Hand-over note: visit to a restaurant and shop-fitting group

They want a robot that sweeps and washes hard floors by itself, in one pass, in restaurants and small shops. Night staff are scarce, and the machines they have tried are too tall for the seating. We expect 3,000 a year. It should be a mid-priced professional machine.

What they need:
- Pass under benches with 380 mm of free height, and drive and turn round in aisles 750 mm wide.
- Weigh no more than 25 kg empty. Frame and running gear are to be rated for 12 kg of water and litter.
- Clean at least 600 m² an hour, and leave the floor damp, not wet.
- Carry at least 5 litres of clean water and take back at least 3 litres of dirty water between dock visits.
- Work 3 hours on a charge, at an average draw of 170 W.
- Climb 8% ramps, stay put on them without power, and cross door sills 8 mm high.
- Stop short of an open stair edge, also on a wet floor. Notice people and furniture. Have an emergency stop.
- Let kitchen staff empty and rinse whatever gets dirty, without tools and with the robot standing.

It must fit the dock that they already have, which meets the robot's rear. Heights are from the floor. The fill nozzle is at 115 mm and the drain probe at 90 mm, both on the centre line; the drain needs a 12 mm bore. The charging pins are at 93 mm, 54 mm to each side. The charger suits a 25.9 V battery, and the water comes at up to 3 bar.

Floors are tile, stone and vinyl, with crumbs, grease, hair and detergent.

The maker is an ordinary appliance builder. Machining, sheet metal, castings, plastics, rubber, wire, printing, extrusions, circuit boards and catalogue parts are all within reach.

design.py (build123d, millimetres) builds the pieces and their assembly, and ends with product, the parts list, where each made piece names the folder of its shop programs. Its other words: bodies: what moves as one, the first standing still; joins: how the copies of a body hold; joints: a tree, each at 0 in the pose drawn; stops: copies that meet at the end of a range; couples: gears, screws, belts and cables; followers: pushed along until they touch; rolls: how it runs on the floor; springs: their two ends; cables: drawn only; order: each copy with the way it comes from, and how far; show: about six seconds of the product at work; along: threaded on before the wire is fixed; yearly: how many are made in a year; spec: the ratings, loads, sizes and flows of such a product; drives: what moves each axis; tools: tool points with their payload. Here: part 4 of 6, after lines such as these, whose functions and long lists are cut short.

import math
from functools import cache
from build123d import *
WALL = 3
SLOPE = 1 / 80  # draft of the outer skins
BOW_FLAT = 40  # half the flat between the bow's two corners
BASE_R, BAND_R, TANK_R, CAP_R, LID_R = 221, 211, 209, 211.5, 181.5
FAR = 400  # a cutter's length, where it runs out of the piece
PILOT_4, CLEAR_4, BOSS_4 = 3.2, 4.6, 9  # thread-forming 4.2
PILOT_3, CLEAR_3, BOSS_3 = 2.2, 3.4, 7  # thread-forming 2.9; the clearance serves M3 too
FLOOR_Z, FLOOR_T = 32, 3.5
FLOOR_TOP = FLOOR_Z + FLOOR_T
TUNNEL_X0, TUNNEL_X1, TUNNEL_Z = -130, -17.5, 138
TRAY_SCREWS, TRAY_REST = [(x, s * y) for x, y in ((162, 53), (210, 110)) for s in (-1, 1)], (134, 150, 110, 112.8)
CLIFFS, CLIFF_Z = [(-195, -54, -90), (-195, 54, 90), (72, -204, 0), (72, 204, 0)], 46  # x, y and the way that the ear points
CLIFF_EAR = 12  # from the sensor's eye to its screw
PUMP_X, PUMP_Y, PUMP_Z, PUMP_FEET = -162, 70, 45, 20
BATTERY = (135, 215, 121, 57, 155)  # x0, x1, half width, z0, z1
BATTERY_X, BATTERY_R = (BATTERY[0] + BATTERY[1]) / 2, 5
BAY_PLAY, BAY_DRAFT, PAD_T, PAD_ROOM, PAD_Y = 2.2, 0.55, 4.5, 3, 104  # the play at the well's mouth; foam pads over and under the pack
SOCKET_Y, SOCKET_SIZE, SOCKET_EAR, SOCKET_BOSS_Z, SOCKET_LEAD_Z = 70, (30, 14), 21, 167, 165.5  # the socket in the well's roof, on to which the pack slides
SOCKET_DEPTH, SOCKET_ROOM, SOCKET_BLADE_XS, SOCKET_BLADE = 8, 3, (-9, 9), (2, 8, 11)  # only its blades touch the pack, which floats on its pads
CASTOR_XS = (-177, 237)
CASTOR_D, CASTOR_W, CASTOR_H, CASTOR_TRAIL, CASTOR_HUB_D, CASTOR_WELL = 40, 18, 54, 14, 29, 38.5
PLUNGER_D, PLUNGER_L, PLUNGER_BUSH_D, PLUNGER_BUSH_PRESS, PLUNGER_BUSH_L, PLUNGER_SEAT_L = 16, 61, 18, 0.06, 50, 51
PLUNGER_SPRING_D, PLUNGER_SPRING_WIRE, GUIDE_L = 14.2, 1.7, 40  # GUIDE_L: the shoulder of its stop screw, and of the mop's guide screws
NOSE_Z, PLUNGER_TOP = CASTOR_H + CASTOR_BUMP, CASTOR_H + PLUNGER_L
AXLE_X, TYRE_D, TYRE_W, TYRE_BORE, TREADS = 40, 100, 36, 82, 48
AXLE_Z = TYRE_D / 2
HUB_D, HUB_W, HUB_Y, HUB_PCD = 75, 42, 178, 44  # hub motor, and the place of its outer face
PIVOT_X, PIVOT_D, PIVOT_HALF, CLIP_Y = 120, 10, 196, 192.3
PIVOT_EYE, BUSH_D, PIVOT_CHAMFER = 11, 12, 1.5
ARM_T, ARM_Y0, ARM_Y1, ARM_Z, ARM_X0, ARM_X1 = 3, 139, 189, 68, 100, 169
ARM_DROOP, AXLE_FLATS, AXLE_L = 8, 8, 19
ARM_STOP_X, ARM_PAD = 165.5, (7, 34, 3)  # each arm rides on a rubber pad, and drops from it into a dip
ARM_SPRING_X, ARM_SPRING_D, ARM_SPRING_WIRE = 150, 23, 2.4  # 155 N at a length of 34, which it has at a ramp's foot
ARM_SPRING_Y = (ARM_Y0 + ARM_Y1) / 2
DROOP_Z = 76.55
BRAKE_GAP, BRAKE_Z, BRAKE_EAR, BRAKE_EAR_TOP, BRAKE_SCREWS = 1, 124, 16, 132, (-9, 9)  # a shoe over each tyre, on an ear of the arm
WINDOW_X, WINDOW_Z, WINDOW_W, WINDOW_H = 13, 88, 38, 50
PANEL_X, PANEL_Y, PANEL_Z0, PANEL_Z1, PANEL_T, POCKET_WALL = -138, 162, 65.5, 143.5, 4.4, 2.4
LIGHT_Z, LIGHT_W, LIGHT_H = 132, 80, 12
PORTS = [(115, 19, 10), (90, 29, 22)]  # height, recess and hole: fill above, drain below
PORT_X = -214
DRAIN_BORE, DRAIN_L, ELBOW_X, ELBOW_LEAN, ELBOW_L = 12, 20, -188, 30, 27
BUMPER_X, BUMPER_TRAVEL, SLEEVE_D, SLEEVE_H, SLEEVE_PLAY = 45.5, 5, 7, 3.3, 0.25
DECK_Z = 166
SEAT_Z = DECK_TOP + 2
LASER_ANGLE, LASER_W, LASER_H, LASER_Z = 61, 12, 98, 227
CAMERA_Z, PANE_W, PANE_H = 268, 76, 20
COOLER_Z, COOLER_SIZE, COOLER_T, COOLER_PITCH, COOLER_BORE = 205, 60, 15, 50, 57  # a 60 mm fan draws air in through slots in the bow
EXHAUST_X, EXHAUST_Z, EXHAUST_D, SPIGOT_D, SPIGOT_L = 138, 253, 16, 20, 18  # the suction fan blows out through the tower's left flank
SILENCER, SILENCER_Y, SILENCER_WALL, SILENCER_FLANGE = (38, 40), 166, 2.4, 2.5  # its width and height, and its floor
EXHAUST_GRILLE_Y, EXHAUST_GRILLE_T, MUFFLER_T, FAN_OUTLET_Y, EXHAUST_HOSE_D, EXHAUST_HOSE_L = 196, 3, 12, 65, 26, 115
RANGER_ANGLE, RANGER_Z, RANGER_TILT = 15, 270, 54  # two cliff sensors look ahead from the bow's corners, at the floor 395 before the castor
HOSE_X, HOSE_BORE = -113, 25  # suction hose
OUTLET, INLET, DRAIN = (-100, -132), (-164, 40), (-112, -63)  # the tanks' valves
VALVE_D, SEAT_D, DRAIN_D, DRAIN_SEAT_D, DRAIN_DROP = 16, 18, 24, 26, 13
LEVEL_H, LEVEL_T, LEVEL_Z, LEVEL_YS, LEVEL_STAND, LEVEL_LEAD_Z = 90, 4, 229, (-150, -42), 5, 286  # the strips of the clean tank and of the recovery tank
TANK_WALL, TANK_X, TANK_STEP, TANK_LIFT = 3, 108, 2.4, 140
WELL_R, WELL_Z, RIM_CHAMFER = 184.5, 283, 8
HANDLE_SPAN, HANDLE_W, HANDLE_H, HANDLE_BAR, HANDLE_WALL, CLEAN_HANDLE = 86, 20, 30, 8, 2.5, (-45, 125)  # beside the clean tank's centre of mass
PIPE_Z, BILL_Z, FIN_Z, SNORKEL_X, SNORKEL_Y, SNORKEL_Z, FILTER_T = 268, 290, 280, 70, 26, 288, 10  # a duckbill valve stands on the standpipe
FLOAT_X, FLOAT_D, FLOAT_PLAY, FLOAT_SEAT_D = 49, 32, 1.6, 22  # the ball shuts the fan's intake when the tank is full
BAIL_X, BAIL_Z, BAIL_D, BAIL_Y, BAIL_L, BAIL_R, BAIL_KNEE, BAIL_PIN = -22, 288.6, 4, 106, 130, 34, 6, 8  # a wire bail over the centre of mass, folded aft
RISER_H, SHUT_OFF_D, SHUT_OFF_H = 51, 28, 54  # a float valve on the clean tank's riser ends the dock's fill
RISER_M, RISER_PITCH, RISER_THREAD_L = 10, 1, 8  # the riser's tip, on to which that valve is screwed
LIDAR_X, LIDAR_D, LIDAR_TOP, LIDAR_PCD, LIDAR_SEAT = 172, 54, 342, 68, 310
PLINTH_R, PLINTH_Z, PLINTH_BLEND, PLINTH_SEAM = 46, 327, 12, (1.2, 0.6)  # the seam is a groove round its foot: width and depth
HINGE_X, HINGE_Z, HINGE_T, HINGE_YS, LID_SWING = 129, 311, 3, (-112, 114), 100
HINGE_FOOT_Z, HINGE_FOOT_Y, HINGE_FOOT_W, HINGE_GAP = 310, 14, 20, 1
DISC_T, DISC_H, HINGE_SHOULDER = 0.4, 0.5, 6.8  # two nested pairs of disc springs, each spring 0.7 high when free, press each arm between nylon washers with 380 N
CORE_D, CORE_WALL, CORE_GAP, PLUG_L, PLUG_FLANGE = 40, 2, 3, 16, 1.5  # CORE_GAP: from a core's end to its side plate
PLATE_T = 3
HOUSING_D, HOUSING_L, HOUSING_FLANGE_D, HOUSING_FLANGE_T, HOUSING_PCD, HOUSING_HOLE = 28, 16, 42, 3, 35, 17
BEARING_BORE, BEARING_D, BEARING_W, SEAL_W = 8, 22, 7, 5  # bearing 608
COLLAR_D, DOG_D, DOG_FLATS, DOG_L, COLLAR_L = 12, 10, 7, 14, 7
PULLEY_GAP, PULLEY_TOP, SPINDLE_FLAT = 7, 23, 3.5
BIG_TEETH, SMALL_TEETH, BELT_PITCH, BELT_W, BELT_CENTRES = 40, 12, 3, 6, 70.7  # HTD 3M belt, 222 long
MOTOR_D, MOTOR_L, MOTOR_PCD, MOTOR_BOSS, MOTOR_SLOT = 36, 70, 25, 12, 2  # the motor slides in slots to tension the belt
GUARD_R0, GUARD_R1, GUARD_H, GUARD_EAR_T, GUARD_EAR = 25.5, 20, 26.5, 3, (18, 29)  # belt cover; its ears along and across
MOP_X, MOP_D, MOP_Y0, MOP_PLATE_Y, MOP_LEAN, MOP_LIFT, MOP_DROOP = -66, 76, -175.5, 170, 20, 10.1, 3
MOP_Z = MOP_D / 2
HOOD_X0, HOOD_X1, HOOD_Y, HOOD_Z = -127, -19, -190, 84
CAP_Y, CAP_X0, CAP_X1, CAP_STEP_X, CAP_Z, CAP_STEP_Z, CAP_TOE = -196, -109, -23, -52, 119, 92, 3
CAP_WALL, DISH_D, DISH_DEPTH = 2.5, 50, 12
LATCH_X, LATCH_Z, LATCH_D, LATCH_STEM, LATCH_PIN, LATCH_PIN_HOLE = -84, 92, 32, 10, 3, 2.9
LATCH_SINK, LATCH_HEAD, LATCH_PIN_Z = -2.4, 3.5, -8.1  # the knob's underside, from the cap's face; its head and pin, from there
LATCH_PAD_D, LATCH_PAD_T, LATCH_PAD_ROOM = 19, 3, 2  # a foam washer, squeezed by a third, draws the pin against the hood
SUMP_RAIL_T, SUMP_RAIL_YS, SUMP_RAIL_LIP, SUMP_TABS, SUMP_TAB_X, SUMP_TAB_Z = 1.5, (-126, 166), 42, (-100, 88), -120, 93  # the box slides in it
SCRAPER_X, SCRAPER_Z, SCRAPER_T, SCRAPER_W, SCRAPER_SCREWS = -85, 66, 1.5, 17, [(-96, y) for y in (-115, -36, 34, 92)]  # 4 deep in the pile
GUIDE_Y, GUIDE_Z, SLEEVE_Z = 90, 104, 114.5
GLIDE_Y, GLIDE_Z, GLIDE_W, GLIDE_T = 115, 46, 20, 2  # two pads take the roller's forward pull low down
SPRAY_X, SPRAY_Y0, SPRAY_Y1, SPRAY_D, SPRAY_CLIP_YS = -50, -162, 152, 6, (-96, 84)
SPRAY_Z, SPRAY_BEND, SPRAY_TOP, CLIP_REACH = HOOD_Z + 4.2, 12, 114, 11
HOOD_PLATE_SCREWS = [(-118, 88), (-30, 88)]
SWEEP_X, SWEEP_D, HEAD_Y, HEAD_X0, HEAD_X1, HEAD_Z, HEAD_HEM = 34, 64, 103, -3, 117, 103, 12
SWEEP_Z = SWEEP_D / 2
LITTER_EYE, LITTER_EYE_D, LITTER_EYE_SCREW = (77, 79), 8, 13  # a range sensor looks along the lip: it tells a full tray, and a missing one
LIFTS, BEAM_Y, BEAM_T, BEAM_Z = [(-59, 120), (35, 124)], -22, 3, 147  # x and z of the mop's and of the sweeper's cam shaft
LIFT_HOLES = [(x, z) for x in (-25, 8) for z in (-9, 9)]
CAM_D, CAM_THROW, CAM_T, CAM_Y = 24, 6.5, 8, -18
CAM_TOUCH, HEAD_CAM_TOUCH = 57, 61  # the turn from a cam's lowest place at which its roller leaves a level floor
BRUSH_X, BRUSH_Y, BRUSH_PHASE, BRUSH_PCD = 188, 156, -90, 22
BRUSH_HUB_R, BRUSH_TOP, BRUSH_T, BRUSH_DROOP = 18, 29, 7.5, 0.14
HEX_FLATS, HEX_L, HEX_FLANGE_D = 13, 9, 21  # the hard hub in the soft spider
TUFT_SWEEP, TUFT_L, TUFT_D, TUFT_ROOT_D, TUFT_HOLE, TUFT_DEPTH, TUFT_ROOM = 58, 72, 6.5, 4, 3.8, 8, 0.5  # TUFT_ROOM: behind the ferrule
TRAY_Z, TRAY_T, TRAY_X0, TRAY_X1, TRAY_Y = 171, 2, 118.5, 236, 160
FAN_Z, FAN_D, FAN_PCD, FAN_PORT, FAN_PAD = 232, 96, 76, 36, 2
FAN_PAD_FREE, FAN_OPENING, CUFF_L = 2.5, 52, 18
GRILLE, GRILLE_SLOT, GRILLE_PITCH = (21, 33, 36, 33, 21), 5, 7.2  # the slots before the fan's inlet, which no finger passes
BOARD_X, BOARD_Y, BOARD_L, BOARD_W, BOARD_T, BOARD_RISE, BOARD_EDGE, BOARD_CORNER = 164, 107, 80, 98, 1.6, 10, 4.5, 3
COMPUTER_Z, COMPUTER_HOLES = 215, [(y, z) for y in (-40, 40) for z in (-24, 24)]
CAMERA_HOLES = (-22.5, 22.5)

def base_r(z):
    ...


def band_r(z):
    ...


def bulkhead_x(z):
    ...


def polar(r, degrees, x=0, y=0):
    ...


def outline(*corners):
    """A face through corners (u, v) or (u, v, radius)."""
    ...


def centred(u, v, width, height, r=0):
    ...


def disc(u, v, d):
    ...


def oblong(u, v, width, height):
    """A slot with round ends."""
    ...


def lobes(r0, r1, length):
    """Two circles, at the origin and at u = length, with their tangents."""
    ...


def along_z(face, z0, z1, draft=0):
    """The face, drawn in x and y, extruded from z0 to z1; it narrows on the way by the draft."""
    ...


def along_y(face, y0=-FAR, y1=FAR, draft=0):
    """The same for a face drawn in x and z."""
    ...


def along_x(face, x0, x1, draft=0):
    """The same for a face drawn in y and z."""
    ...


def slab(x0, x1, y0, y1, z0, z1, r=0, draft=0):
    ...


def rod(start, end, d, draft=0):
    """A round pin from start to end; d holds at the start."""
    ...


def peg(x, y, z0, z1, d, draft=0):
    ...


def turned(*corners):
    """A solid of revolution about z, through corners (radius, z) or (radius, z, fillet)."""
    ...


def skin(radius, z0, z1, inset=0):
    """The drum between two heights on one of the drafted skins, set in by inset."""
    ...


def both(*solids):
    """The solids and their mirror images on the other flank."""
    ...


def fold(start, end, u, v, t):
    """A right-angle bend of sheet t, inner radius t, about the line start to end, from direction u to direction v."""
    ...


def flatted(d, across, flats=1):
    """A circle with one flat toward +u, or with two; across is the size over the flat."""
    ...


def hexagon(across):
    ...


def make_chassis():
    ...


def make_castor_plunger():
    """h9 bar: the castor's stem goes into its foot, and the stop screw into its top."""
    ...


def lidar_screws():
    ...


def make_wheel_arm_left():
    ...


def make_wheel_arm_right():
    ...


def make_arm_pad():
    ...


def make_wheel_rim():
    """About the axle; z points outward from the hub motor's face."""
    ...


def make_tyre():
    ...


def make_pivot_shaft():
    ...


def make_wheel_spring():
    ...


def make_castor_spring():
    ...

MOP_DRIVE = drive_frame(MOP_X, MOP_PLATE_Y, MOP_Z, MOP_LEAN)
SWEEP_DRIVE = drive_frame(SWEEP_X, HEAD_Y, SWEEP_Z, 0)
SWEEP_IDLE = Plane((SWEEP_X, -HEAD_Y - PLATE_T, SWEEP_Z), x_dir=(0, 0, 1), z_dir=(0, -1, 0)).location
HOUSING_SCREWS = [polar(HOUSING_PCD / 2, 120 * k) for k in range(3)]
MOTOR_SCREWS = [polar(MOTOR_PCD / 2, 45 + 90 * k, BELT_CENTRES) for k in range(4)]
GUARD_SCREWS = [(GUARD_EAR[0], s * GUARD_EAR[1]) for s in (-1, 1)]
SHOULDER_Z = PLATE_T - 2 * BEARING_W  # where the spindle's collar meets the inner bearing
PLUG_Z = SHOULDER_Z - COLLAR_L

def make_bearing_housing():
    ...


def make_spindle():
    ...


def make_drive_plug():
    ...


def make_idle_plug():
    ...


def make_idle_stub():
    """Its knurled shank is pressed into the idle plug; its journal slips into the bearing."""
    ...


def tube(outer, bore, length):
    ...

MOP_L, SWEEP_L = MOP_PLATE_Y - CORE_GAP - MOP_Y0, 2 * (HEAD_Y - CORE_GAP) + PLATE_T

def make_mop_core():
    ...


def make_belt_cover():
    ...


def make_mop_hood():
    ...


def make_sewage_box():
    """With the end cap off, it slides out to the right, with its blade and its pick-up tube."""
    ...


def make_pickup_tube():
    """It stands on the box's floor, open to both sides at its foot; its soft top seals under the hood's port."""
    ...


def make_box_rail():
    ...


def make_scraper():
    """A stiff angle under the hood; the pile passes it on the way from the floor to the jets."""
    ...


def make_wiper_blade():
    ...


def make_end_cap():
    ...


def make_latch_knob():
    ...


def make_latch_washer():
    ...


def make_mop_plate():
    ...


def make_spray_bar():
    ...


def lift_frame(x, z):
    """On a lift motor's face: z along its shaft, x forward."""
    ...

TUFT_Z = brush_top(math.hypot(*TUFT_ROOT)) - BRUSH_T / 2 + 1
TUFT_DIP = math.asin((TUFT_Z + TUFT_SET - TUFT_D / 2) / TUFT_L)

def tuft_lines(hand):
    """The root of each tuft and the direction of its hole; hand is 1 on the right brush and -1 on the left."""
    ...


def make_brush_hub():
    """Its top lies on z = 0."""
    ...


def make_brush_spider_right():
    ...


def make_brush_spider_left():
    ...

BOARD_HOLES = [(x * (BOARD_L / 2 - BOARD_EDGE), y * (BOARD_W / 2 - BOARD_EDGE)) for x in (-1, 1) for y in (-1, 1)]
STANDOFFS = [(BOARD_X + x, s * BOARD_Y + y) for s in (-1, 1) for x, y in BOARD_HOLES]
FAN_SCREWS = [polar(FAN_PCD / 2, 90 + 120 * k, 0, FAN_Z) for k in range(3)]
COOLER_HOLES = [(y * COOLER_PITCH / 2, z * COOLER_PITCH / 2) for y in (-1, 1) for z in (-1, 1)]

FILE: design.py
def make_electronics_tray():
    t = TRAY_T
    x0, x1, knee, w = TRAY_X0 + 2 * t, TRAY_X1 - 2 * t, TRAY_Z + 2 * t, 52
    half = [(x0, TRAY_Y, 4), (x1 - 28, TRAY_Y, 8), (x1, TRAY_Y - 35, 8)]
    with BuildPart() as tray:
        add(along_z(outline(*half, *[(x, -y, r) for x, y, r in half[::-1]]), TRAY_Z, TRAY_Z + t))
        add(fold((x0, -w, knee), (x0, w, knee), (-1, 0, 0), (0, 0, -1), t))
        add(fold((x1, -w, knee), (x1, w, knee), (1, 0, 0), (0, 0, -1), t))
        add(along_x(outline((-w, knee), (w, knee), (w, FAN_Z + FAN_D / 2, 24), (-w, FAN_Z + FAN_D / 2, 24)), TRAY_X0, TRAY_X0 + t))
        add(along_x(outline((-w, knee), (w, knee), (w, CAMERA_Z + 12, 8), (-w, CAMERA_Z + 12, 8)), TRAY_X1 - t, TRAY_X1))
        floor = [(*p, CLEAR_4) for p in TRAY_SCREWS] + [(*p, 4.2) for p in STANDOFFS]
        add([peg(x, y, TRAY_Z, TRAY_Z + t, d) for x, y, d in floor], mode=Mode.SUBTRACT)
        grille = [oblong(0, FAN_Z + (k - len(GRILLE) // 2) * GRILLE_PITCH, length, GRILLE_SLOT) for k, length in enumerate(GRILLE)]
        add([along_x(hole, TRAY_X0, TRAY_X0 + t) for hole in grille + [disc(*p, 4.5) for p in FAN_SCREWS]], mode=Mode.SUBTRACT)
        front = [(y, COMPUTER_Z + z, CLEAR_3) for y, z in COMPUTER_HOLES] + [(y, CAMERA_Z, CLEAR_3) for y in CAMERA_HOLES] + [(y, COOLER_Z + z, 4.2) for y, z in COOLER_HOLES]
        add([along_x(disc(*hole), TRAY_X1 - t, TRAY_X1) for hole in front], mode=Mode.SUBTRACT)
    return tray.part


def make_fan_pad():
    with BuildPart() as pad:
        with BuildSketch():
            Circle(FAN_D / 2 - 2)
            Circle(FAN_PORT / 2, mode=Mode.SUBTRACT)
            with Locations(*[(y, z - FAN_Z) for y, z in FAN_SCREWS]):
                Circle(SLEEVE_D / 2 + 0.2, mode=Mode.SUBTRACT)
        extrude(amount=FAN_PAD_FREE)
    return pad.part


def make_battery_pad():
    with BuildPart() as pad:
        with BuildSketch():
            RectangleRounded(60, 24, 3)
        extrude(amount=PAD_T)
    return pad.part


def bare_board():
    with BuildPart() as board:
        with BuildSketch():
            RectangleRounded(BOARD_L, BOARD_W, BOARD_CORNER)
            with Locations(*BOARD_HOLES):
                Circle(3.2 / 2, mode=Mode.SUBTRACT)
        extrude(amount=BOARD_T)
    return board.part


def make_power_board():
    return bare_board()


def make_controller_board():
    return bare_board()


# ================================================================ Bought: fasteners, bearings and drive parts
def built(*solids, less=()):
    with BuildPart() as part:
        add(list(solids))
        if less:
            add(list(less), mode=Mode.SUBTRACT)
    return part.part


@cache
def tapping_screw(d, length):
    head, high = 1.9 * d, 0.83 * d
    cross = [Rot(0, 0, turn) * slab(-0.5 * d, 0.5 * d, -0.1 * d, 0.1 * d, high / 2, high) for turn in (0, 90)]
    return built(turned((0, -length), (0.1 * d, -length), (d / 2, 0.8 * d - length), (d / 2, 0), (head / 2, 0), (head / 2, 0.55 * high), (0.62 * d, high), (0, high)), less=cross)


@cache
def button_screw(d, length):  # ISO 7380
    head, high = 1.9 * d, 0.55 * d
    body = turned((0, -length), (0.38 * d, -length), (d / 2, 0.12 * d - length), (d / 2, 0), (head / 2, 0), (head / 2, 0.15 * high), (0.43 * head, 0.5 * high), (0.42 * d, high), (0, high))
    return built(body, less=[along_z(hexagon(0.64 * d), 0.35 * high, high)])


def shoulder_screw(d, length, thread, reach, head, high):
    body = turned((0, -reach), (thread / 2, -reach), (thread / 2, 0), (d / 2, 0), (d / 2, length), (head / 2, length), (head / 2, length + high), (0, length + high))
    return built(body, less=[along_z(hexagon(d / 2), length + 0.4 * high, length + high)])


@cache
def cap_screw(d, length, head):  # ISO 4762
    return built(turned((0, -length), (0.38 * d, -length), (d / 2, 0.12 * d - length), (d / 2, 0), (head / 2, 0), (head / 2, 0.9 * d), (0.45 * head, d), (0, d)),
                 less=[along_z(hexagon(0.8 * d), 0.45 * d, d)])


def make_thumb_screw():
    return built(peg(0, 0, 0, -6, 3), peg(0, 0, 0, 2.5, 12))


def make_ball_plunger():
    """Its ball stands out toward -z."""
    return built(peg(0, 0, 0, 9, 4), Pos(0, 0, 0.45) * Solid.make_sphere(1.25), less=[slab(-4, 4, -0.3, 0.3, 8.3, 9)])


@cache
def nut(d, across, high):
    return built(along_z(hexagon(across), 0, high), less=[peg(0, 0, 0, high, d)])


@cache
def lock_nut(d, across, high, top):  # ISO 10511
    return built(nut(d, across, high), turned((d / 2, high), (0.47 * across, high), (0.4 * across, top), (d / 2, top)))


@cache
def ring(bore, outer, high):
    return tube(outer, bore, high)


def make_e_clip():  # DIN 6799 - 8
    return built(ring(8, 16, 1), less=[along_z(outline((0, -3.3), (9, -4.5), (9, 4.5), (0, 3.3)), 0, 1)])


def flanged_bush(bore, outer, length, flange):
    return built(turned((bore / 2 + 0.03, 1), (flange / 2, 1), (flange / 2, 0), (outer / 2, 0), (outer / 2, 1.8 - length), (outer / 2 - 0.4, 1 - length), (bore / 2 + 0.03, 1 - length)))


def insert(d, length):
    return built(peg(0, 0, 0, -length, d + 1), less=[peg(0, 0, 0, -length, d)])


def make_edge_trim():
    """It runs along x, and opens toward -y."""
    return built(slab(-38, 38, -5, 1, -1, TRAY_T + 1), less=[slab(-FAR, FAR, -FAR, 0, 0.15, TRAY_T - 0.15)])


def dowel(d, length):
    return built(turned((0, 0), (d / 2 - 0.3, 0), (d / 2, 0.3), (d / 2, length - 0.3), (d / 2 - 0.3, length), (0, length)))


def magnet(d, high):
    return built(peg(0, 0, 0, high, d))


def make_p_clip():
    """Closed round a tube along y; the screw goes at +x."""
    r, t = SPRAY_D / 2, 1.2
    band = [along_y(disc(0, r + t, 2 * (r + t)), -5, 5), slab(0, CLIP_REACH + 5, -5, 5, 0, 2 * t, 1)]
    return built(*band, less=[along_y(disc(0, r + t, 2 * r)), peg(CLIP_REACH, 0, 0, 5, 4.4)])


def tip_radius(teeth):
    return teeth * BELT_PITCH / math.pi / 2 - 0.38


def pulley(teeth, flange, hub, hub_l, bore, screw):
    """HTD 3M for a 6 mm belt; its set screw's thread points along x."""
    r = tip_radius(teeth)
    with BuildPart() as wheel:
        add([peg(0, 0, 0, hub_l, hub), peg(0, 0, hub_l, hub_l + 1, flange), peg(0, 0, hub_l + 8, hub_l + 9, flange)])
        with BuildSketch(Plane.XY.offset(hub_l + 1)):
            Circle(r)
            with PolarLocations(r - 0.3, teeth):
                Circle(0.9, mode=Mode.SUBTRACT)
        extrude(amount=7)
        add([peg(0, 0, 0, hub_l + 9, bore), rod((0, 0, hub_l / 2), (hub, 0, hub_l / 2), screw)], mode=Mode.SUBTRACT)
    return wheel.part


def make_belt():
    r0, r1 = tip_radius(BIG_TEETH), tip_radius(SMALL_TEETH)
    return built(along_z(lobes(r0 + 1.2, r1 + 1.2, BELT_CENTRES), 0, BELT_W), less=[along_z(lobes(r0, r1, BELT_CENTRES), 0, BELT_W)])


def set_screw(d, length):
    return built(peg(0, 0, 0, -length, d), less=[along_z(hexagon(d / 2), 0, -length / 2)])


def make_mop_sleeve():
    return tube(MOP_D, CORE_D, MOP_L)


def make_bristle_sleeve():
    with BuildPart() as sleeve:
        with BuildSketch():
            Circle(CORE_D / 2 + 2.5)
            with PolarLocations(0, 12):
                add(outline((CORE_D / 2, -1.2), (SWEEP_D / 2 - 0.1, -2), (SWEEP_D / 2 - 0.1, 2), (CORE_D / 2, 1.2)))
            Circle(CORE_D / 2, mode=Mode.SUBTRACT)
        extrude(amount=SWEEP_L)
    return sleeve.part


def make_tuft():
    """Along z; the floor bends it toward x at the ferrule's mouth."""
    root, r, ferrule = TUFT_ROOT_D / 2, TUFT_D / 2, TUFT_DEPTH + 1.5
    free = TUFT_L - ferrule
    bent = TUFT_DIP - math.asin((TUFT_Z - ferrule * math.sin(TUFT_DIP) - r) / free)
    bristles = turned((0, 0), (root - 0.1, 0), (r - 0.3, 4), (r, free), (0, free))
    return built(peg(0, 0, 0, ferrule + 1, TUFT_ROOT_D), Pos(0, 0, ferrule) * Rot(0, math.degrees(bent), 0) * bristles)


# ================================================================ Bought: motors and castors
HUB_SHOULDER = ARM_Y1 - ARM_T - HUB_Y
HUB_SCREWS = [polar(HUB_PCD / 2, 90 * k) for k in range(4)]
BRUSH_SHAFT = FLOOR_TOP - BRUSH_TOP + HEX_L
CAM_GAP = CAM_Y - BEAM_Y + BEAM_T
LIFT_SHAFT = CAM_GAP + CAM_T
GEAR_SCREWS = [polar(BRUSH_PCD / 2, 45 + 90 * k) for k in range(4)]


def make_hub_rotor():
    can = turned((0, -HUB_W), (HUB_D / 2, -HUB_W, 3), (HUB_D / 2, 0, 1), (0, 0))
    return built(can, less=[peg(0, 0, 0, -34, 14.1), *[peg(*p, 0, -8, 4) for p in HUB_SCREWS]])


def make_hub_stator():
    return built(peg(0, 0, -33.9, HUB_SHOULDER, 14), along_z(flatted(10, AXLE_FLATS, 2), HUB_SHOULDER, HUB_SHOULDER + AXLE_L))


BRAKE_SEAT, BRAKE_RISE, BRAKE_L = ARM_Y1 - ARM_T - HUB_Y + TYRE_W / 2, BRAKE_Z - TYRE_D, 48


def make_brake_body():
    """About the top of the tyre; y points to the arm's ear."""
    holes = [rod((x, BRAKE_SEAT, BRAKE_RISE), (x, BRAKE_SEAT - 8, BRAKE_RISE), 4) for x in BRAKE_SCREWS]
    return built(slab(-BRAKE_L / 2, BRAKE_L / 2, -14, BRAKE_SEAT, 9, 41, 2), less=[along_z(flatted(14.1, 11.1, 2), 9, 32), *holes])


def make_brake_shoe():
    return built(slab(-15, 15, -14, 14, -3, 7, 2), along_z(flatted(14, 11, 2), 6, 32), less=[along_y(disc(0, -TYRE_D / 2, TYRE_D + 2 * BRAKE_GAP))])


def make_disc_spring():
    """As it is fitted; its outer edge stands on z = 0."""
    return built(turned((5, 0), (5, DISC_T), (2.6, DISC_H), (2.6, DISC_H - DISC_T)))


def make_float():
    return built(Solid.make_sphere(FLOAT_D / 2))


def make_roller_motor():
    can = turned((0, -MOTOR_L), (MOTOR_D / 2, -MOTOR_L, 1.5), (MOTOR_D / 2, 0), (MOTOR_BOSS / 2, 0), (MOTOR_BOSS / 2, 2), (0, 2))
    return built(can, less=[peg(0, 0, 2, -40, 5.1), *[peg(x - BELT_CENTRES, y, 0, -6, 3) for x, y in MOTOR_SCREWS]])


def motor_shaft(d, inside, out, flat):
    return built(peg(0, 0, -inside, out - flat, d), along_z(flatted(d, d - 0.5), out - flat, out))


def make_brush_shaft():
    carrier = peg(0, 0, -19.9, -14.1, 20)
    return built(motor_shaft(6, 19.9, BRUSH_SHAFT, HEX_L), carrier, less=[peg(0, 0, BRUSH_SHAFT - 9, BRUSH_SHAFT, 3)])


def make_lift_shaft():
    return built(motor_shaft(6, 21.9, LIFT_SHAFT, CAM_T), less=[peg(0, 0, LIFT_SHAFT - 8, LIFT_SHAFT, 3)])


def make_gear_motor():
    can = turned((0, -71), (13.85, -71, 1.5), (13.85, -33), (14, -33), (14, 0), (8, 0), (8, 2), (0, 2))
    return built(can, less=[peg(0, 0, 2, -20, 6.1), peg(0, 0, -14, -20, 21), *[peg(*p, 0, -6, 3) for p in GEAR_SCREWS]])


def make_worm_motor():
    body = [slab(-31.5, 14.5, -16, 16, 0, -25, 3), peg(0, 0, 0, 0.8, 10), rod((-31.5, 0, -12.5), (-62.5, 0, -12.5), 24.4)]
    return built(*body, less=[peg(0, 0, 1, -22, 6.1), *[peg(*p, 0, -5, 3) for p in LIFT_HOLES]])


def make_castor_head():
    return built(turned((0, 15), (4, 15), (4, 0), (14, 0, 1.5), (14, -4), (5, -4), (5, -6.4), (7, -6.4), (7, -8), (0, -8)))


def make_castor_fork():
    axle, half = CASTOR_D / 2 - CASTOR_H, CASTOR_W / 2 + 1.2
    leg = outline((10, -4.2), (-10, -4.2), (-CASTOR_TRAIL - 7, axle - 5, 4), (-CASTOR_TRAIL + 4, axle - 5, 4), (10, -14))
    pin = [rod((-CASTOR_TRAIL, -y, axle), (-CASTOR_TRAIL, y, axle), 5) for y in (half + 2,)]
    heads = both(rod((-CASTOR_TRAIL, half + 2, axle), (-CASTOR_TRAIL, half + 3.2, axle), 8))
    return built(peg(0, 0, -4.2, -6.2, 28), slab(-10, 10, -half - 2, half + 2, -4.2, -6.2), *both(along_y(leg, half, half + 2)), *pin, *heads, less=[peg(0, 0, -4, -7, 10.2)])


def make_castor_hub():
    r, w = CASTOR_HUB_D / 2, CASTOR_W / 2
    return built(turned((2.6, -w - 1), (5, -w - 1), (5, 2.5 - w), (r - 3, 2.5 - w), (r - 2, -w), (r, -w), (r, w), (r - 2, w), (r - 3, w - 2.5), (5, w - 2.5), (5, w + 1), (2.6, w + 1)))


def make_castor_tread():
    r, w = CASTOR_HUB_D / 2, CASTOR_W / 2
    return built(turned((r, -w), (CASTOR_D / 2, -w, 4), (CASTOR_D / 2, w, 4), (r, w)))


FAN_X = TRAY_X0 + TRAY_T + FAN_PAD


def make_fan_housing():
    """z runs forward from the inlet face, y is up; the outlet's spigot points along x."""
    y, z = EXHAUST_Z - FAN_Z, EXHAUST_X - FAN_X
    body = turned((0, 0), (FAN_D / 2, 0, 2), (FAN_D / 2, 30, 5), (31, 30), (31, 76, 4), (0, 76))
    inside = [peg(0, 0, 0, 8, FAN_PORT), peg(0, 0, 7, 25, FAN_D - 8), peg(0, 0, 24, 60, 8.1), rod((10, y, z), (FAN_OUTLET_Y, y, z), EXHAUST_D)]
    return built(body, rod((0, y, z), (FAN_OUTLET_Y, y, z), SPIGOT_D), less=inside + [peg(u, v - FAN_Z, 0, 6, 4) for u, v in FAN_SCREWS])


def make_fan_impeller():
    blades = [Rot(0, 0, 40 * k) * Pos(26, 0) * Rot(0, 0, 35) * slab(-13, 13, -0.6, 0.6, 9, 22) for k in range(9)]
    return built(peg(0, 0, 21.5, 24.8, FAN_D - 18), peg(0, 0, 14, 59.9, 8), *blades)


def make_cooler_frame():
    """It blows toward -z, past the three struts that hold its motor."""
    struts = [Rot(0, 0, 120 * k) * slab(0, COOLER_BORE / 2 + 1, -1.9, 1.9, 0, 2.4) for k in range(3)]
    duct = along_z(centred(0, 0, COOLER_SIZE, COOLER_SIZE, 4), 0, COOLER_T) - peg(0, 0, 0, COOLER_T, COOLER_BORE)
    return built(duct, *struts, peg(0, 0, 0, 2.4, 29), peg(0, 0, 0, 12, 3), less=[peg(*p, 0, COOLER_T, CLEAR_3) for p in COOLER_HOLES])


def make_cooler_rotor():
    blades = [Rot(0, 0, 360 / 7 * k) * Pos(0, 0, 7.6) * Rot(35, 0, 0) * slab(11, 26, -7, 7, -0.5, 0.5) for k in range(7)]
    return built(peg(0, 0, 2.6, 13, 29), *blades, less=[peg(0, 0, 0, 12.1, 3.1)])


def make_hose_clip():
    """A spring band about z, with its two tabs along x."""
    r = EXHAUST_HOSE_D / 2
    return built(peg(0, 0, -5, 5, EXHAUST_HOSE_D + 1.6), *[slab(0, r + 3.5, y - 0.4, y + 0.4, -3, 3) for y in (-5, 5)], less=[peg(0, 0, -5, 5, EXHAUST_HOSE_D - 0.4)])


# ================================================================ Bought: water fittings, battery, sensors and controls
def footed(*body):
    return built(slab(-7, 7, -PUMP_FEET - 6, PUMP_FEET + 6, 0, 3, 5), *body, less=[peg(0, s * PUMP_FEET, 0, 3, CLEAR_4) for s in (-1, 1)])


BARB_X, BARB_Z = 7, 62


def make_pump():
    return footed(peg(0, 0, 2, 30, 24.4), peg(0, 0, 30, BARB_Z - 10, 28), *[peg(s * BARB_X, 0, BARB_Z - 11, BARB_Z, 4.5) for s in (-1, 1)])


def make_water_valve():
    return footed(slab(-11, 11, -11, 11, 2, 36, 2), peg(0, 0, 36, BARB_Z - 10, 22), *[peg(s * BARB_X, 0, BARB_Z - 11, BARB_Z, 4.5) for s in (-1, 1)])


def tank_valve(*top):
    """A poppet valve with an O-ring in its flange; it opens as its nose enters the seat. top: the corners of its upper end."""
    return built(turned((3, -8), (4.5, -8), (5, -7), (5, -1.5), (11, -1.5), (11, 0), (VALVE_D / 2, 0), *top, (0, 4), (3, 4)))


def make_outlet_valve():
    """It ends in its strainer."""
    return tank_valve((VALVE_D / 2, 22), (VALVE_D / 2 - 3, 34), (0, 34))


def make_fill_valve():
    shoulder = RISER_H - RISER_THREAD_L
    return tank_valve((VALVE_D / 2, shoulder), (RISER_M / 2, shoulder), (RISER_M / 2, RISER_H), (0, RISER_H))


def make_shut_off():
    """Its socket is screwed on the riser's tip and seals on the shoulder; the float in its cage shuts it 10 under the tank's top."""
    r, windows = SHUT_OFF_D / 2, [Rot(0, 0, turn) * slab(-FAR, FAR, -4, 4, 8, 18) for turn in (0, 90)]
    return built(turned((RISER_M / 2, -RISER_THREAD_L), (9, -RISER_THREAD_L), (9, 2), (r, 6), (r, SHUT_OFF_H, 3), (0, SHUT_OFF_H), (0, 18), (4, 18), (4, 2), (RISER_M / 2, 2)), less=windows)


def make_duckbill():
    """Its cuff is stretched over the standpipe, whose top is z = 0; its lips are drawn ajar."""
    r, high = (HOSE_BORE + 1.6) / 2, BILL_Z - PIPE_Z

    def bill(inset):
        return along_x(outline((inset - r - 2, -8), (r + 2 - inset, -8), (r + 2 - inset, 2), (2.2 - inset, high), (inset - 2.2, high), (inset - r - 2, 2)), -FAR, FAR)

    return built(peg(0, 0, -8, high, 2 * r + 3.6) & bill(0), less=[peg(0, 0, -8, high, 2 * r) & bill(1.6)])


def make_valve_seat():
    body = turned((0, -13), (SEAT_D / 2, -13), (SEAT_D / 2, -2), (12, -2), (12, 0), (SEAT_D / 2, 0), (SEAT_D / 2, WALL), (5.4, WALL), (5.4, -10), (0, -10))
    return built(body, rod((7, 0, -8), (18, 0, -8), 4.5))


def make_drain_valve():
    """A full-bore poppet valve with an O-ring in its flange; it opens as its nose enters the seat."""
    r, bore = DRAIN_D / 2, DRAIN_BORE / 2
    windows = [Rot(0, 0, turn) * slab(-FAR, FAR, -5.5, 5.5, 9, 20) for turn in (0, 90)]
    return built(turned((bore, -8), (7.5, -8), (8, -7), (8, -1.5), (r + 3, -1.5), (r + 3, 0), (r, 0), (r, 24), (0, 24), (0, 20), (bore, 20)), less=windows)


def make_drain_seat():
    r, floor, barb = DRAIN_SEAT_D / 2, -DRAIN_DROP - 9, [(0, 0, -DRAIN_DROP), (DRAIN_SEAT_D + 2, 0, -DRAIN_DROP)]
    body = turned((0, floor), (r, floor), (r, -2), (r + 3, -2), (r + 3, 0), (r, 0), (r, WALL), (0, WALL))
    return built(body, rod(*barb, DRAIN_BORE + 2), less=[peg(0, 0, WALL, floor + 2, 16.8), rod(*barb, DRAIN_BORE)])


def make_drain_port():
    """Its poppet is sprung shut, and the tank's head presses it tighter; the dock's probe opens it."""
    r, mouth = PORTS[1][2] / 2, DRAIN_BORE / 2
    return built(turned((mouth, 2), (r + 2.5, 2), (r + 2.5, 0), (r, 0), (r, -DRAIN_L), (r - 2, -DRAIN_L), (r - 2, -8), (0, -8), (0, -6), (mouth, -6)))

def make_drain_elbow():
    """About its corner; the nut end points along z and the barb along x."""
    end = ELBOW_X - PORT_X - DRAIN_L
    return built(peg(0, 0, -8.5, end + 8, PORTS[1][2] + 5), rod((0, 0, 0), (ELBOW_L, 0, 0), DRAIN_BORE + 2),
                 less=[peg(0, 0, end, FAR, PORTS[1][2]), peg(0, 0, -6.5, end, DRAIN_BORE + 1), rod((0, 0, 0), (ELBOW_L, 0, 0), DRAIN_BORE)])


def dock_port(d):
    r = d / 2
    return built(turned((r - 3, 2), (r + 3, 2), (r + 3, 0), (r, 0), (r, -12), (2.3, -12), (2.3, -20), (1.5, -20), (1.5, -8), (r - 3, -6)))


def make_bar_cap():
    return built(peg(0, 0, -2, 8, SPRAY_D + 2), less=[peg(0, 0, 0, 8, SPRAY_D - 0.4)])


def make_battery():
    """Its contacts lie in two slots, in a recess in its top."""
    x0, x1, half, z0, z1 = BATTERY
    (width, depth), (thick, wide, long), floor = SOCKET_SIZE, SOCKET_BLADE, z1 - SOCKET_DEPTH - SOCKET_ROOM
    recess = [along_z(centred(BATTERY_X, SOCKET_Y, 2 * SOCKET_EAR + 12, depth + 2, 3), z1, z1 - 4.5), along_z(centred(BATTERY_X, SOCKET_Y, width + 1, depth + 1, 2), z1, floor)]
    slots = [along_z(centred(BATTERY_X + x, SOCKET_Y, thick, wide + 1), floor, floor - long) for x in SOCKET_BLADE_XS]
    return built(slab(x0, x1, -half, half, z0, z1, BATTERY_R), less=recess + slots)


def make_battery_socket():
    """Its flange lies under z = 0."""
    (width, depth), (thick, wide, long), nose = SOCKET_SIZE, SOCKET_BLADE, -PAD_ROOM - SOCKET_DEPTH
    body = [along_z(centred(0, 0, width, depth, 2), nose, 11.5), along_z(centred(0, 0, 2 * SOCKET_EAR + 10, depth, 2), -2, 0)]
    blades = [along_z(centred(x, 0, thick, wide), nose, nose - long) for x in SOCKET_BLADE_XS]
    return built(*body, *blades, less=[peg(s * SOCKET_EAR, 0, -2, 0, CLEAR_3) for s in (-1, 1)])


def make_computer():
    """z runs rearward from the tray's front wall, y is up."""
    fins = [slab(x - 1, x + 1, -33, 33, 20, 26) for x in range(-44, 45, 8)]
    return built(slab(-49, 49, -33, 33, 0, 20, 3), *fins, less=[peg(*p, 0, 6, 3) for p in COMPUTER_HOLES])


def make_depth_camera():
    return built(slab(-45, 45, -12, 12, 0, 22, 11), less=[*[peg(x, 0, 0, 6, 3) for x in CAMERA_HOLES], *[peg(x, 0, 21, 22, 9) for x in (-25, 0, 25)]])


def make_lidar_base():
    return built(peg(0, 0, LIDAR_SEAT - 12, PLINTH_Z, LIDAR_D), peg(0, 0, LIDAR_SEAT - WALL, LIDAR_SEAT, LIDAR_PCD + 9),
                 less=[peg(0, 0, LIDAR_SEAT, PLINTH_Z, 12.1), *[peg(x - LIDAR_X, y, LIDAR_SEAT - WALL, LIDAR_SEAT, CLEAR_3) for x, y in lidar_screws()]])


def make_lidar_head():
    return built(turned((0, LIDAR_SEAT + 0.1), (6, LIDAR_SEAT + 0.1), (6, PLINTH_Z + 0.4), (LIDAR_D / 2, PLINTH_Z + 0.4), (LIDAR_D / 2, LIDAR_TOP, 4), (0, LIDAR_TOP)))


def panel_button(head, high):
    return built(turned((0, -26), (6.5, -26), (6.5, -15), (8, -15), (8, 0), (head / 2, 0), (head / 2, high, min(1.5, high / 2)), (0, high)))


def make_cliff_sensor():
    """It looks down at the origin; its ear points along y."""
    return built(slab(-8, 8, -6, 7, 0, 12, 1), slab(-4, 4, 0, CLIFF_EAR + 4, 0, 2, 1), less=[peg(0, CLIFF_EAR, 0, 2, CLEAR_3), peg(0, 0, 0, 1, 8)])


def make_litter_sensor():
    """It looks toward -z; its ear points along y."""
    return built(slab(-7, 7, -6, 7, 0, 7, 1), slab(-4, 4, 0, LITTER_EYE_SCREW + 4, 0, 3, 1), less=[peg(0, LITTER_EYE_SCREW, 0, 3, CLEAR_3), peg(0, 0, 0, 1, 6)])


def make_light_barrier():
    return built(slab(-5, 9, -6, 6, 0, 2, 1), slab(5.5, 18, -8.5, 8.5, 0, 8, 1), less=[peg(0, 0, 0, 2, CLEAR_4), slab(9, 20, -5, 5, 0, 8)])


def on_tower_wall(z, height, width, depth):
    """A block about a bow corner's axis, whose face follows the tower's wall."""
    z0, z1 = z - height / 2, z + height / 2
    wall = turned((0, z0), (band_r(z0) - BOW_FLAT - WALL, z0), (band_r(z1) - BOW_FLAT - WALL, z1), (0, z1))
    return wall & slab(BAND_R - BOW_FLAT - depth, FAR, -width / 2, width / 2, 0, FAR)


def make_line_laser():
    return built(on_tower_wall(LASER_Z, LASER_H + 6, LASER_W + 12, 13))


def make_cliff_ranger():
    eye = Vector(band_r(RANGER_Z) - BOW_FLAT - WALL, 0, RANGER_Z + 1.5)
    beam = Vector(math.sin(math.radians(RANGER_TILT)), 0, -math.cos(math.radians(RANGER_TILT)))
    return built(on_tower_wall(RANGER_Z, 26, 22, 16), less=[rod(eye - beam * 5, eye + beam * 8, 7)])


def make_led_strip():
    band = skin(base_r, LIGHT_Z - 9, LIGHT_Z + 4, PANEL_T) - skin(base_r, LIGHT_Z - 10, LIGHT_Z + 5, PANEL_T + 2.5)
    return built(band & slab(-FAR, 0, -LIGHT_W / 2 - 6, LIGHT_W / 2 + 6, LIGHT_Z - 4, FAR))


def block(length, width, high):
    return built(slab(-length / 2, length / 2, -width / 2, width / 2, 0, high, 1))


def make_hall_board():
    return built(slab(-4.8, 4.8, -13.5, 13.5, 0, 1.5, 1), less=[peg(0, 0, 0, 2, 7)])


# ================================================================ Places
UP, DOWN, FORE, AFT, LEFT, RIGHT = (0, 0, 1), (0, 0, -1), (1, 0, 0), (-1, 0, 0), (0, 1, 0), (0, -1, 0)
SIDES = (-1, 1)  # right, left


def at(x, y, z, toward=UP, across=None):
    """A frame whose z points toward; a screw's head lies that way."""
    return Plane((x, y, z), x_dir=across or (LEFT if abs(toward[0]) > 0.9 else FORE), z_dir=toward).location


def aimed(place, target, z):
    """An upright frame whose x points at the target."""
    return Pos(*place, z) * Rot(0, 0, math.degrees(math.atan2(target[1] - place[1], target[0] - place[0])))


WHEELS = [at(AXLE_X, s * HUB_Y, AXLE_Z, (0, s, 0)) for s in SIDES]
DRIVES = [MOP_DRIVE, SWEEP_DRIVE]
MOTORS = [frame * Pos(BELT_CENTRES, 0) for frame in DRIVES]
HOUSINGS = [*DRIVES, SWEEP_IDLE]
BRUSHES = [Pos(BRUSH_X, s * BRUSH_Y) * Rot(0, 0, -s * BRUSH_PHASE) for s in SIDES]
CAMS = [lift_frame(*lift) * Rot(0, 0, turn) for lift, turn in zip(LIFTS, (90 - CAM_TOUCH, 90 + HEAD_CAM_TOUCH))]
BRAKES = [Pos(AXLE_X, s * (HUB_Y - TYRE_W / 2), TYRE_D) * Rot(0, 0, 90 - 90 * s) for s in SIDES]
MOP_BEARING_Y = CAP_Y + DISH_DEPTH + CAP_WALL
IDLE_PLUGS = [at(MOP_X, MOP_BEARING_Y + PLATE_T - PLUG_Z, MOP_Z, RIGHT), SWEEP_IDLE * Pos(0, 0, PLUG_Z)]
CORES = [at(MOP_X, MOP_Y0, MOP_Z, LEFT), at(SWEEP_X, HEAD_Y - CORE_GAP - SWEEP_L, SWEEP_Z, LEFT)]
BEARINGS = [frame * Pos(0, 0, SHOULDER_Z + k * BEARING_W) for frame in DRIVES for k in (0, 1)]
BEARINGS += [at(MOP_X, MOP_BEARING_Y, MOP_Z, LEFT), SWEEP_IDLE * Pos(0, 0, PLATE_T - BEARING_W)]
PIVOT_BUSHES = [at(PIVOT_X, s * y, AXLE_Z, (0, s * way, 0)) for s in SIDES for y, way in ((ARM_Y0 + ARM_T, 1), (ARM_Y1 - ARM_T, -1))]
PIVOT_BUSHES += [at(PIVOT_X, s * (HEAD_Y + PLATE_T), AXLE_Z, (0, s, 0)) for s in SIDES]
FLANK_WINDOWS = [at(WINDOW_X, s * (base_r(WINDOW_Z) - WALL), WINDOW_Z, (0, s, SLOPE)) for s in SIDES]
LATCH = at(LATCH_X, CAP_Y - LATCH_SINK, LATCH_Z, RIGHT)
LITTER_SENSOR = at(LITTER_EYE[0], -HEAD_Y - PLATE_T, LITTER_EYE[1], RIGHT)
TUNNEL_LEAN = 1.5 / (TUNNEL_Z - FLOOR_Z)  # of its front wall
BRACKETS = [Pos(HINGE_X, y + HINGE_T + HINGE_GAP, HINGE_Z) for y in HINGE_YS]
FAN, COMPUTER, CAMERA = at(FAN_X, 0, FAN_Z, FORE), at(TRAY_X1 - TRAY_T, 0, COMPUTER_Z, AFT, RIGHT), at(TRAY_X1, 0, CAMERA_Z, FORE)
COOLER = at(TRAY_X1 - TRAY_T + BOARD_RISE, 0, COOLER_Z, FORE)
HOSE_Y0 = SILENCER_Y - 1 - EXHAUST_HOSE_L
ELBOW = at(ELBOW_X, 0, PORTS[1][0], AFT, (0, *polar(1, 90 + ELBOW_LEAN)))
DRAIN_KNEE = (ELBOW_X, -(DECK_Z - DRAIN_DROP - PORTS[1][0]) * math.tan(math.radians(ELBOW_LEAN)))
SEAT_TARGETS = [(PUMP_X - BARB_X, -PUMP_Y), (INLET[0], 0), DRAIN_KNEE]  # where each seat's tube turns down
SEATS = [aimed(place, target, DECK_Z) for place, target in zip((OUTLET, INLET, DRAIN), SEAT_TARGETS)]
# The clean tank's strip lies between the tank and its pad on the bulkhead; the other stands on ribs, against the recovery tank.
LEVELS = [at(bulkhead_x(LEVEL_Z) + shift, y, LEVEL_Z, (1, 0, -SLOPE)) for y, shift in zip(LEVEL_YS, (0, -LEVEL_STAND - LEVEL_T))]
CLIFF_EYES = [Pos(x, y, CLIFF_Z) * Rot(0, 0, turn - 90) for x, y, turn in CLIFFS]
HANDLES = [Pos(CLEAN_HANDLE[0], s * CLEAN_HANDLE[1], WELL_Z) for s in SIDES]
BAIL = Pos(BAIL_X, 0, BAIL_Z) * Rot(0, -math.degrees(math.asin((BAIL_Z - WELL_Z - BAIL_D / 2) / BAIL_L)), 0)  # it lies on the clean tank's rim
HINGE_PINS = [bracket * at(0, 0, 0, RIGHT) for bracket in BRACKETS]
FLOAT_Z = SEAT_Z + TANK_WALL + FLOAT_D / 2
FLOAT_RISE = SNORKEL_Z - math.sqrt(FLOAT_D ** 2 - FLOAT_SEAT_D ** 2) / 2 - FLOAT_Z

if __name__ == "__main__":
    assembly = Compound(children=[
        # chassis, castors and what stands on the floor pan
        Pos() * make_chassis(),  # Chassis-1
        *[at(TUNNEL_X1 + (TUNNEL_Z - GLIDE_Z) * TUNNEL_LEAN, s * GLIDE_Y, GLIDE_Z, (-1, 0, -TUNNEL_LEAN)) * block(GLIDE_W, GLIDE_W, GLIDE_T) for s in SIDES],  # Glide pad
        *[Pos(x, 0, CASTOR_H) * make_castor_head() for x in CASTOR_XS],  # Castor head
        *[Pos(x, 0, CASTOR_H) * make_castor_fork() for x in CASTOR_XS],  # Castor fork
        *[at(x - CASTOR_TRAIL, 0, CASTOR_D / 2, LEFT) * make_castor_hub() for x in CASTOR_XS],  # Castor hub
        *[at(x - CASTOR_TRAIL, 0, CASTOR_D / 2, LEFT) * make_castor_tread() for x in CASTOR_XS],  # Castor tread
        Pos(CASTOR_XS[0], 0, CASTOR_H + FLOOR_T) * ring(8.4, 16, 1.6),  # Castor washer-1
        Pos(CASTOR_XS[0], 0, CASTOR_H + FLOOR_T + 1.6) * lock_nut(8, 13, 6.8, 9.2),  # Castor nut-1
        Pos(CASTOR_XS[1], 0, NOSE_Z) * ring(PLUNGER_D + 0.1, PLUNGER_BUSH_D + PLUNGER_BUSH_PRESS, PLUNGER_BUSH_L),  # Plunger bush-1
        Pos(CASTOR_XS[1], 0, CASTOR_H) * make_castor_plunger(),  # Castor plunger-1
        Pos(CASTOR_XS[1], 0, PLUNGER_TOP) * make_castor_spring(),  # Castor spring-1
        Pos(CASTOR_XS[1], 0, PLUNGER_TOP) * shoulder_screw(8, GUIDE_L, 6, 11, 13, 5.5),  # Plunger screw-1
        *[eye * make_cliff_sensor() for eye in CLIFF_EYES],  # Cliff sensor
        *[eye * Pos(0, CLIFF_EAR, 2) * tapping_screw(2.9, 9.5) for eye in CLIFF_EYES],  # Cliff sensor screw
        Pos(PUMP_X, -PUMP_Y, PUMP_Z) * make_pump(),  # Pump-1
        Pos(PUMP_X, PUMP_Y, PUMP_Z) * make_water_valve(),  # Water valve-1
        *[Pos(PUMP_X, s * PUMP_Y + k * PUMP_FEET, PUMP_Z + 3) * tapping_screw(4.2, 13) for s in SIDES for k in (-1, 1)],  # Pump screw
        # side brushes
        *[at(BRUSH_X, s * BRUSH_Y, FLOOR_TOP, DOWN) * make_gear_motor() for s in SIDES],  # Brush motor
        *[brush * at(0, 0, FLOOR_TOP, DOWN) * make_brush_shaft() for brush in BRUSHES],  # Brush motor shaft
        *[at(BRUSH_X + x, s * BRUSH_Y + y, FLOOR_Z, DOWN) * button_screw(3, 8) for s in SIDES for x, y in GEAR_SCREWS],  # Brush motor screw
        BRUSHES[0] * make_brush_spider_right(),  # Right brush spider-1
        BRUSHES[1] * make_brush_spider_left(),  # Left brush spider-1
        *[brush * Pos(0, 0, BRUSH_TOP) * make_brush_hub() for brush in BRUSHES],  # Brush hub
        *[brush * at(0, 0, BRUSH_TOP - HEX_L, DOWN) * make_thumb_screw() for brush in BRUSHES],  # Brush screw
        *[brush * Plane(root, x_dir=Vector(UP) - way * way.Z, z_dir=way).location * make_tuft() for brush, s in zip(BRUSHES, SIDES) for root, way in tuft_lines(-s)],  # Tuft
        # drive wheels
        Pos() * make_wheel_arm_right(),  # Right wheel arm-1
        Pos() * make_wheel_arm_left(),  # Left wheel arm-1
        *[place * flanged_bush(PIVOT_D, BUSH_D, 7, 18) for place in PIVOT_BUSHES],  # Pivot bush
        *[wheel * make_hub_stator() for wheel in WHEELS],  # Hub motor stator
        *[wheel * make_hub_rotor() for wheel in WHEELS],  # Hub motor rotor
        *[wheel * Pos(0, 0, HUB_SHOULDER + ARM_T) * lock_nut(10, 16, 8.4, 11.4) for wheel in WHEELS],  # Axle nut
        *[wheel * make_wheel_rim() for wheel in WHEELS],  # Wheel rim
        *[wheel * make_tyre() for wheel in WHEELS],  # Tyre
        *[wheel * Pos(*p, WALL) * button_screw(4, 8) for wheel in WHEELS for p in HUB_SCREWS],  # Rim screw
        *[brake * make_brake_body() for brake in BRAKES],  # Brake body
        *[brake * make_brake_shoe() for brake in BRAKES],  # Brake shoe
        *[at(AXLE_X + x, s * ARM_Y1, BRAKE_Z, (0, s, 0)) * button_screw(4, 8) for s in SIDES for x in BRAKE_SCREWS],  # Brake screw
        at(PIVOT_X, 0, AXLE_Z, LEFT) * make_pivot_shaft(),  # Pivot shaft-1
        *[at(PIVOT_X, s * CLIP_Y, AXLE_Z, (0, s, 0), DOWN) * make_e_clip() for s in SIDES],  # Pivot clip
        *[Pos(ARM_SPRING_X, s * ARM_SPRING_Y, FLOOR_TOP) * make_wheel_spring() for s in SIDES],  # Wheel spring
        *[at(ARM_STOP_X, s * ARM_SPRING_Y, ARM_Z, DOWN) * make_arm_pad() for s in SIDES],  # Arm pad
        *[Pos(ARM_SPRING_X, s * ARM_SPRING_Y, DROOP_Z) * ring(4.3, 16, 1) for s in SIDES],  # Droop washer
        *[Pos(ARM_SPRING_X, s * ARM_SPRING_Y, DROOP_Z + 1) * tapping_screw(4.2, 19) for s in SIDES],  # Droop screw
        # roller drives: the first of each pair is the mop's, the second the sweeper's
        *[frame * make_bearing_housing() for frame in HOUSINGS],  # Bearing housing
        *[frame * Pos(*p, PLATE_T + HOUSING_FLANGE_T) * button_screw(3, 6) for frame in HOUSINGS for p in HOUSING_SCREWS],  # Housing screw
        *[place * ring(BEARING_BORE, 12.5, BEARING_W) for place in BEARINGS],  # Bearing inner ring
        *[place * ring(13, BEARING_D, BEARING_W) for place in BEARINGS],  # Bearing outer ring
        *[frame * Pos(0, 0, -HOUSING_L) * ring(COLLAR_D, BEARING_D, SEAL_W) for frame in DRIVES],  # Shaft seal
        *[frame * make_spindle() for frame in DRIVES],  # Spindle
        *[frame * Pos(0, 0, PLATE_T) * ring(8.2, COLLAR_D, PULLEY_GAP - PLATE_T) for frame in DRIVES],  # Pulley spacer
        *[frame * Pos(0, 0, PULLEY_GAP) * pulley(BIG_TEETH, 42, 20, 7, BEARING_BORE, 4) for frame in DRIVES],  # Roller pulley
        *[frame * at(SPINDLE_FLAT + 6, 0, PULLEY_GAP + 3.5, FORE) * set_screw(4, 6) for frame in DRIVES],  # Roller pulley screw
        *[motor * make_roller_motor() for motor in MOTORS],  # Roller motor
        *[motor * motor_shaft(5, 39.9, PULLEY_TOP, 16) for motor in MOTORS],  # Roller motor shaft
        *[frame * Pos(*p, PLATE_T) * button_screw(3, 8) for frame in DRIVES for p in MOTOR_SCREWS],  # Roller motor screw
        *[motor * Pos(0, 0, PULLEY_GAP + 1) * pulley(SMALL_TEETH, 14.5, 14.5, 6, 5, 3) for motor in MOTORS],  # Motor pulley
        *[motor * at(6, 0, PULLEY_GAP + 4, FORE) * set_screw(3, 4) for motor in MOTORS],  # Motor pulley screw
        *[frame * Pos(0, 0, PULLEY_TOP - BELT_W - 1.5) * make_belt() for frame in DRIVES],  # Belt
        *[frame * make_belt_cover() for frame in DRIVES],  # Belt cover
        *[frame * Pos(*p, PLATE_T + GUARD_EAR_T) * button_screw(3, 6) for frame in DRIVES for p in GUARD_SCREWS],  # Belt cover screw
        *[frame * Pos(0, 0, PLUG_Z) * make_drive_plug() for frame in DRIVES],  # Drive plug
        *[place * make_idle_plug() for place in IDLE_PLUGS],  # Idle plug
        *[place * make_idle_stub() for place in IDLE_PLUGS],  # Idle stub
        # mop module
        CORES[0] * make_mop_core(),  # Mop core-1
        CORES[0] * make_mop_sleeve(),  # Mop sleeve-1
        Pos() * make_mop_hood(),  # Mop hood-1
        Pos() * make_mop_plate(),  # Mop plate-1
        *[at(x, MOP_PLATE_Y + PLATE_T, z, LEFT) * tapping_screw(2.9, 13) for x, z in HOOD_PLATE_SCREWS],  # Mop plate screw
        Pos() * make_sewage_box(),  # Sewage box-1
        Pos() * make_pickup_tube(),  # Pickup tube-1
        Pos() * make_box_rail(),  # Box rail-1
        *[Pos(SUMP_TAB_X, y, SUMP_TAB_Z + SUMP_RAIL_T) * tapping_screw(2.9, 9.5) for y in SUMP_TABS],  # Box rail screw
        Pos() * make_scraper(),  # Scraper-1
        *[at(*p, HOOD_Z - WALL - SCRAPER_T, DOWN) * tapping_screw(2.9, 9.5) for p in SCRAPER_SCREWS],  # Scraper screw
        Pos() * make_wiper_blade(),  # Wiper blade-1
        Pos() * make_end_cap(),  # End cap-1
        LATCH * make_latch_knob(),  # Latch knob-1
        LATCH * Pos(0, 0, -(LATCH_PAD_ROOM + LATCH_PAD_T) / 2) * make_latch_washer(),  # Latch washer-1
        LATCH * at(0, -10, LATCH_PIN_Z, LEFT) * dowel(LATCH_PIN, 20),  # Latch pin-1
        Pos() * make_spray_bar(),  # Spray bar-1
        at(SPRAY_X, SPRAY_Y0, SPRAY_Z, LEFT) * make_bar_cap(),  # Spray bar cap-1
        *[Pos(SPRAY_X, y, HOOD_Z) * make_p_clip() for y in SPRAY_CLIP_YS],  # Spray bar clip
        *[Pos(SPRAY_X + CLIP_REACH, y, HOOD_Z + 2.4) * tapping_screw(4.2, 13) for y in SPRAY_CLIP_YS],  # Clip screw
        *[Pos(MOP_X, s * GUIDE_Y, GUIDE_Z) * insert(6, 12) for s in SIDES],  # Guide insert
        *[Pos(MOP_X, s * GUIDE_Y, GUIDE_Z) * shoulder_screw(8, GUIDE_L, 6, 11, 13, 5.5) for s in SIDES],  # Guide screw
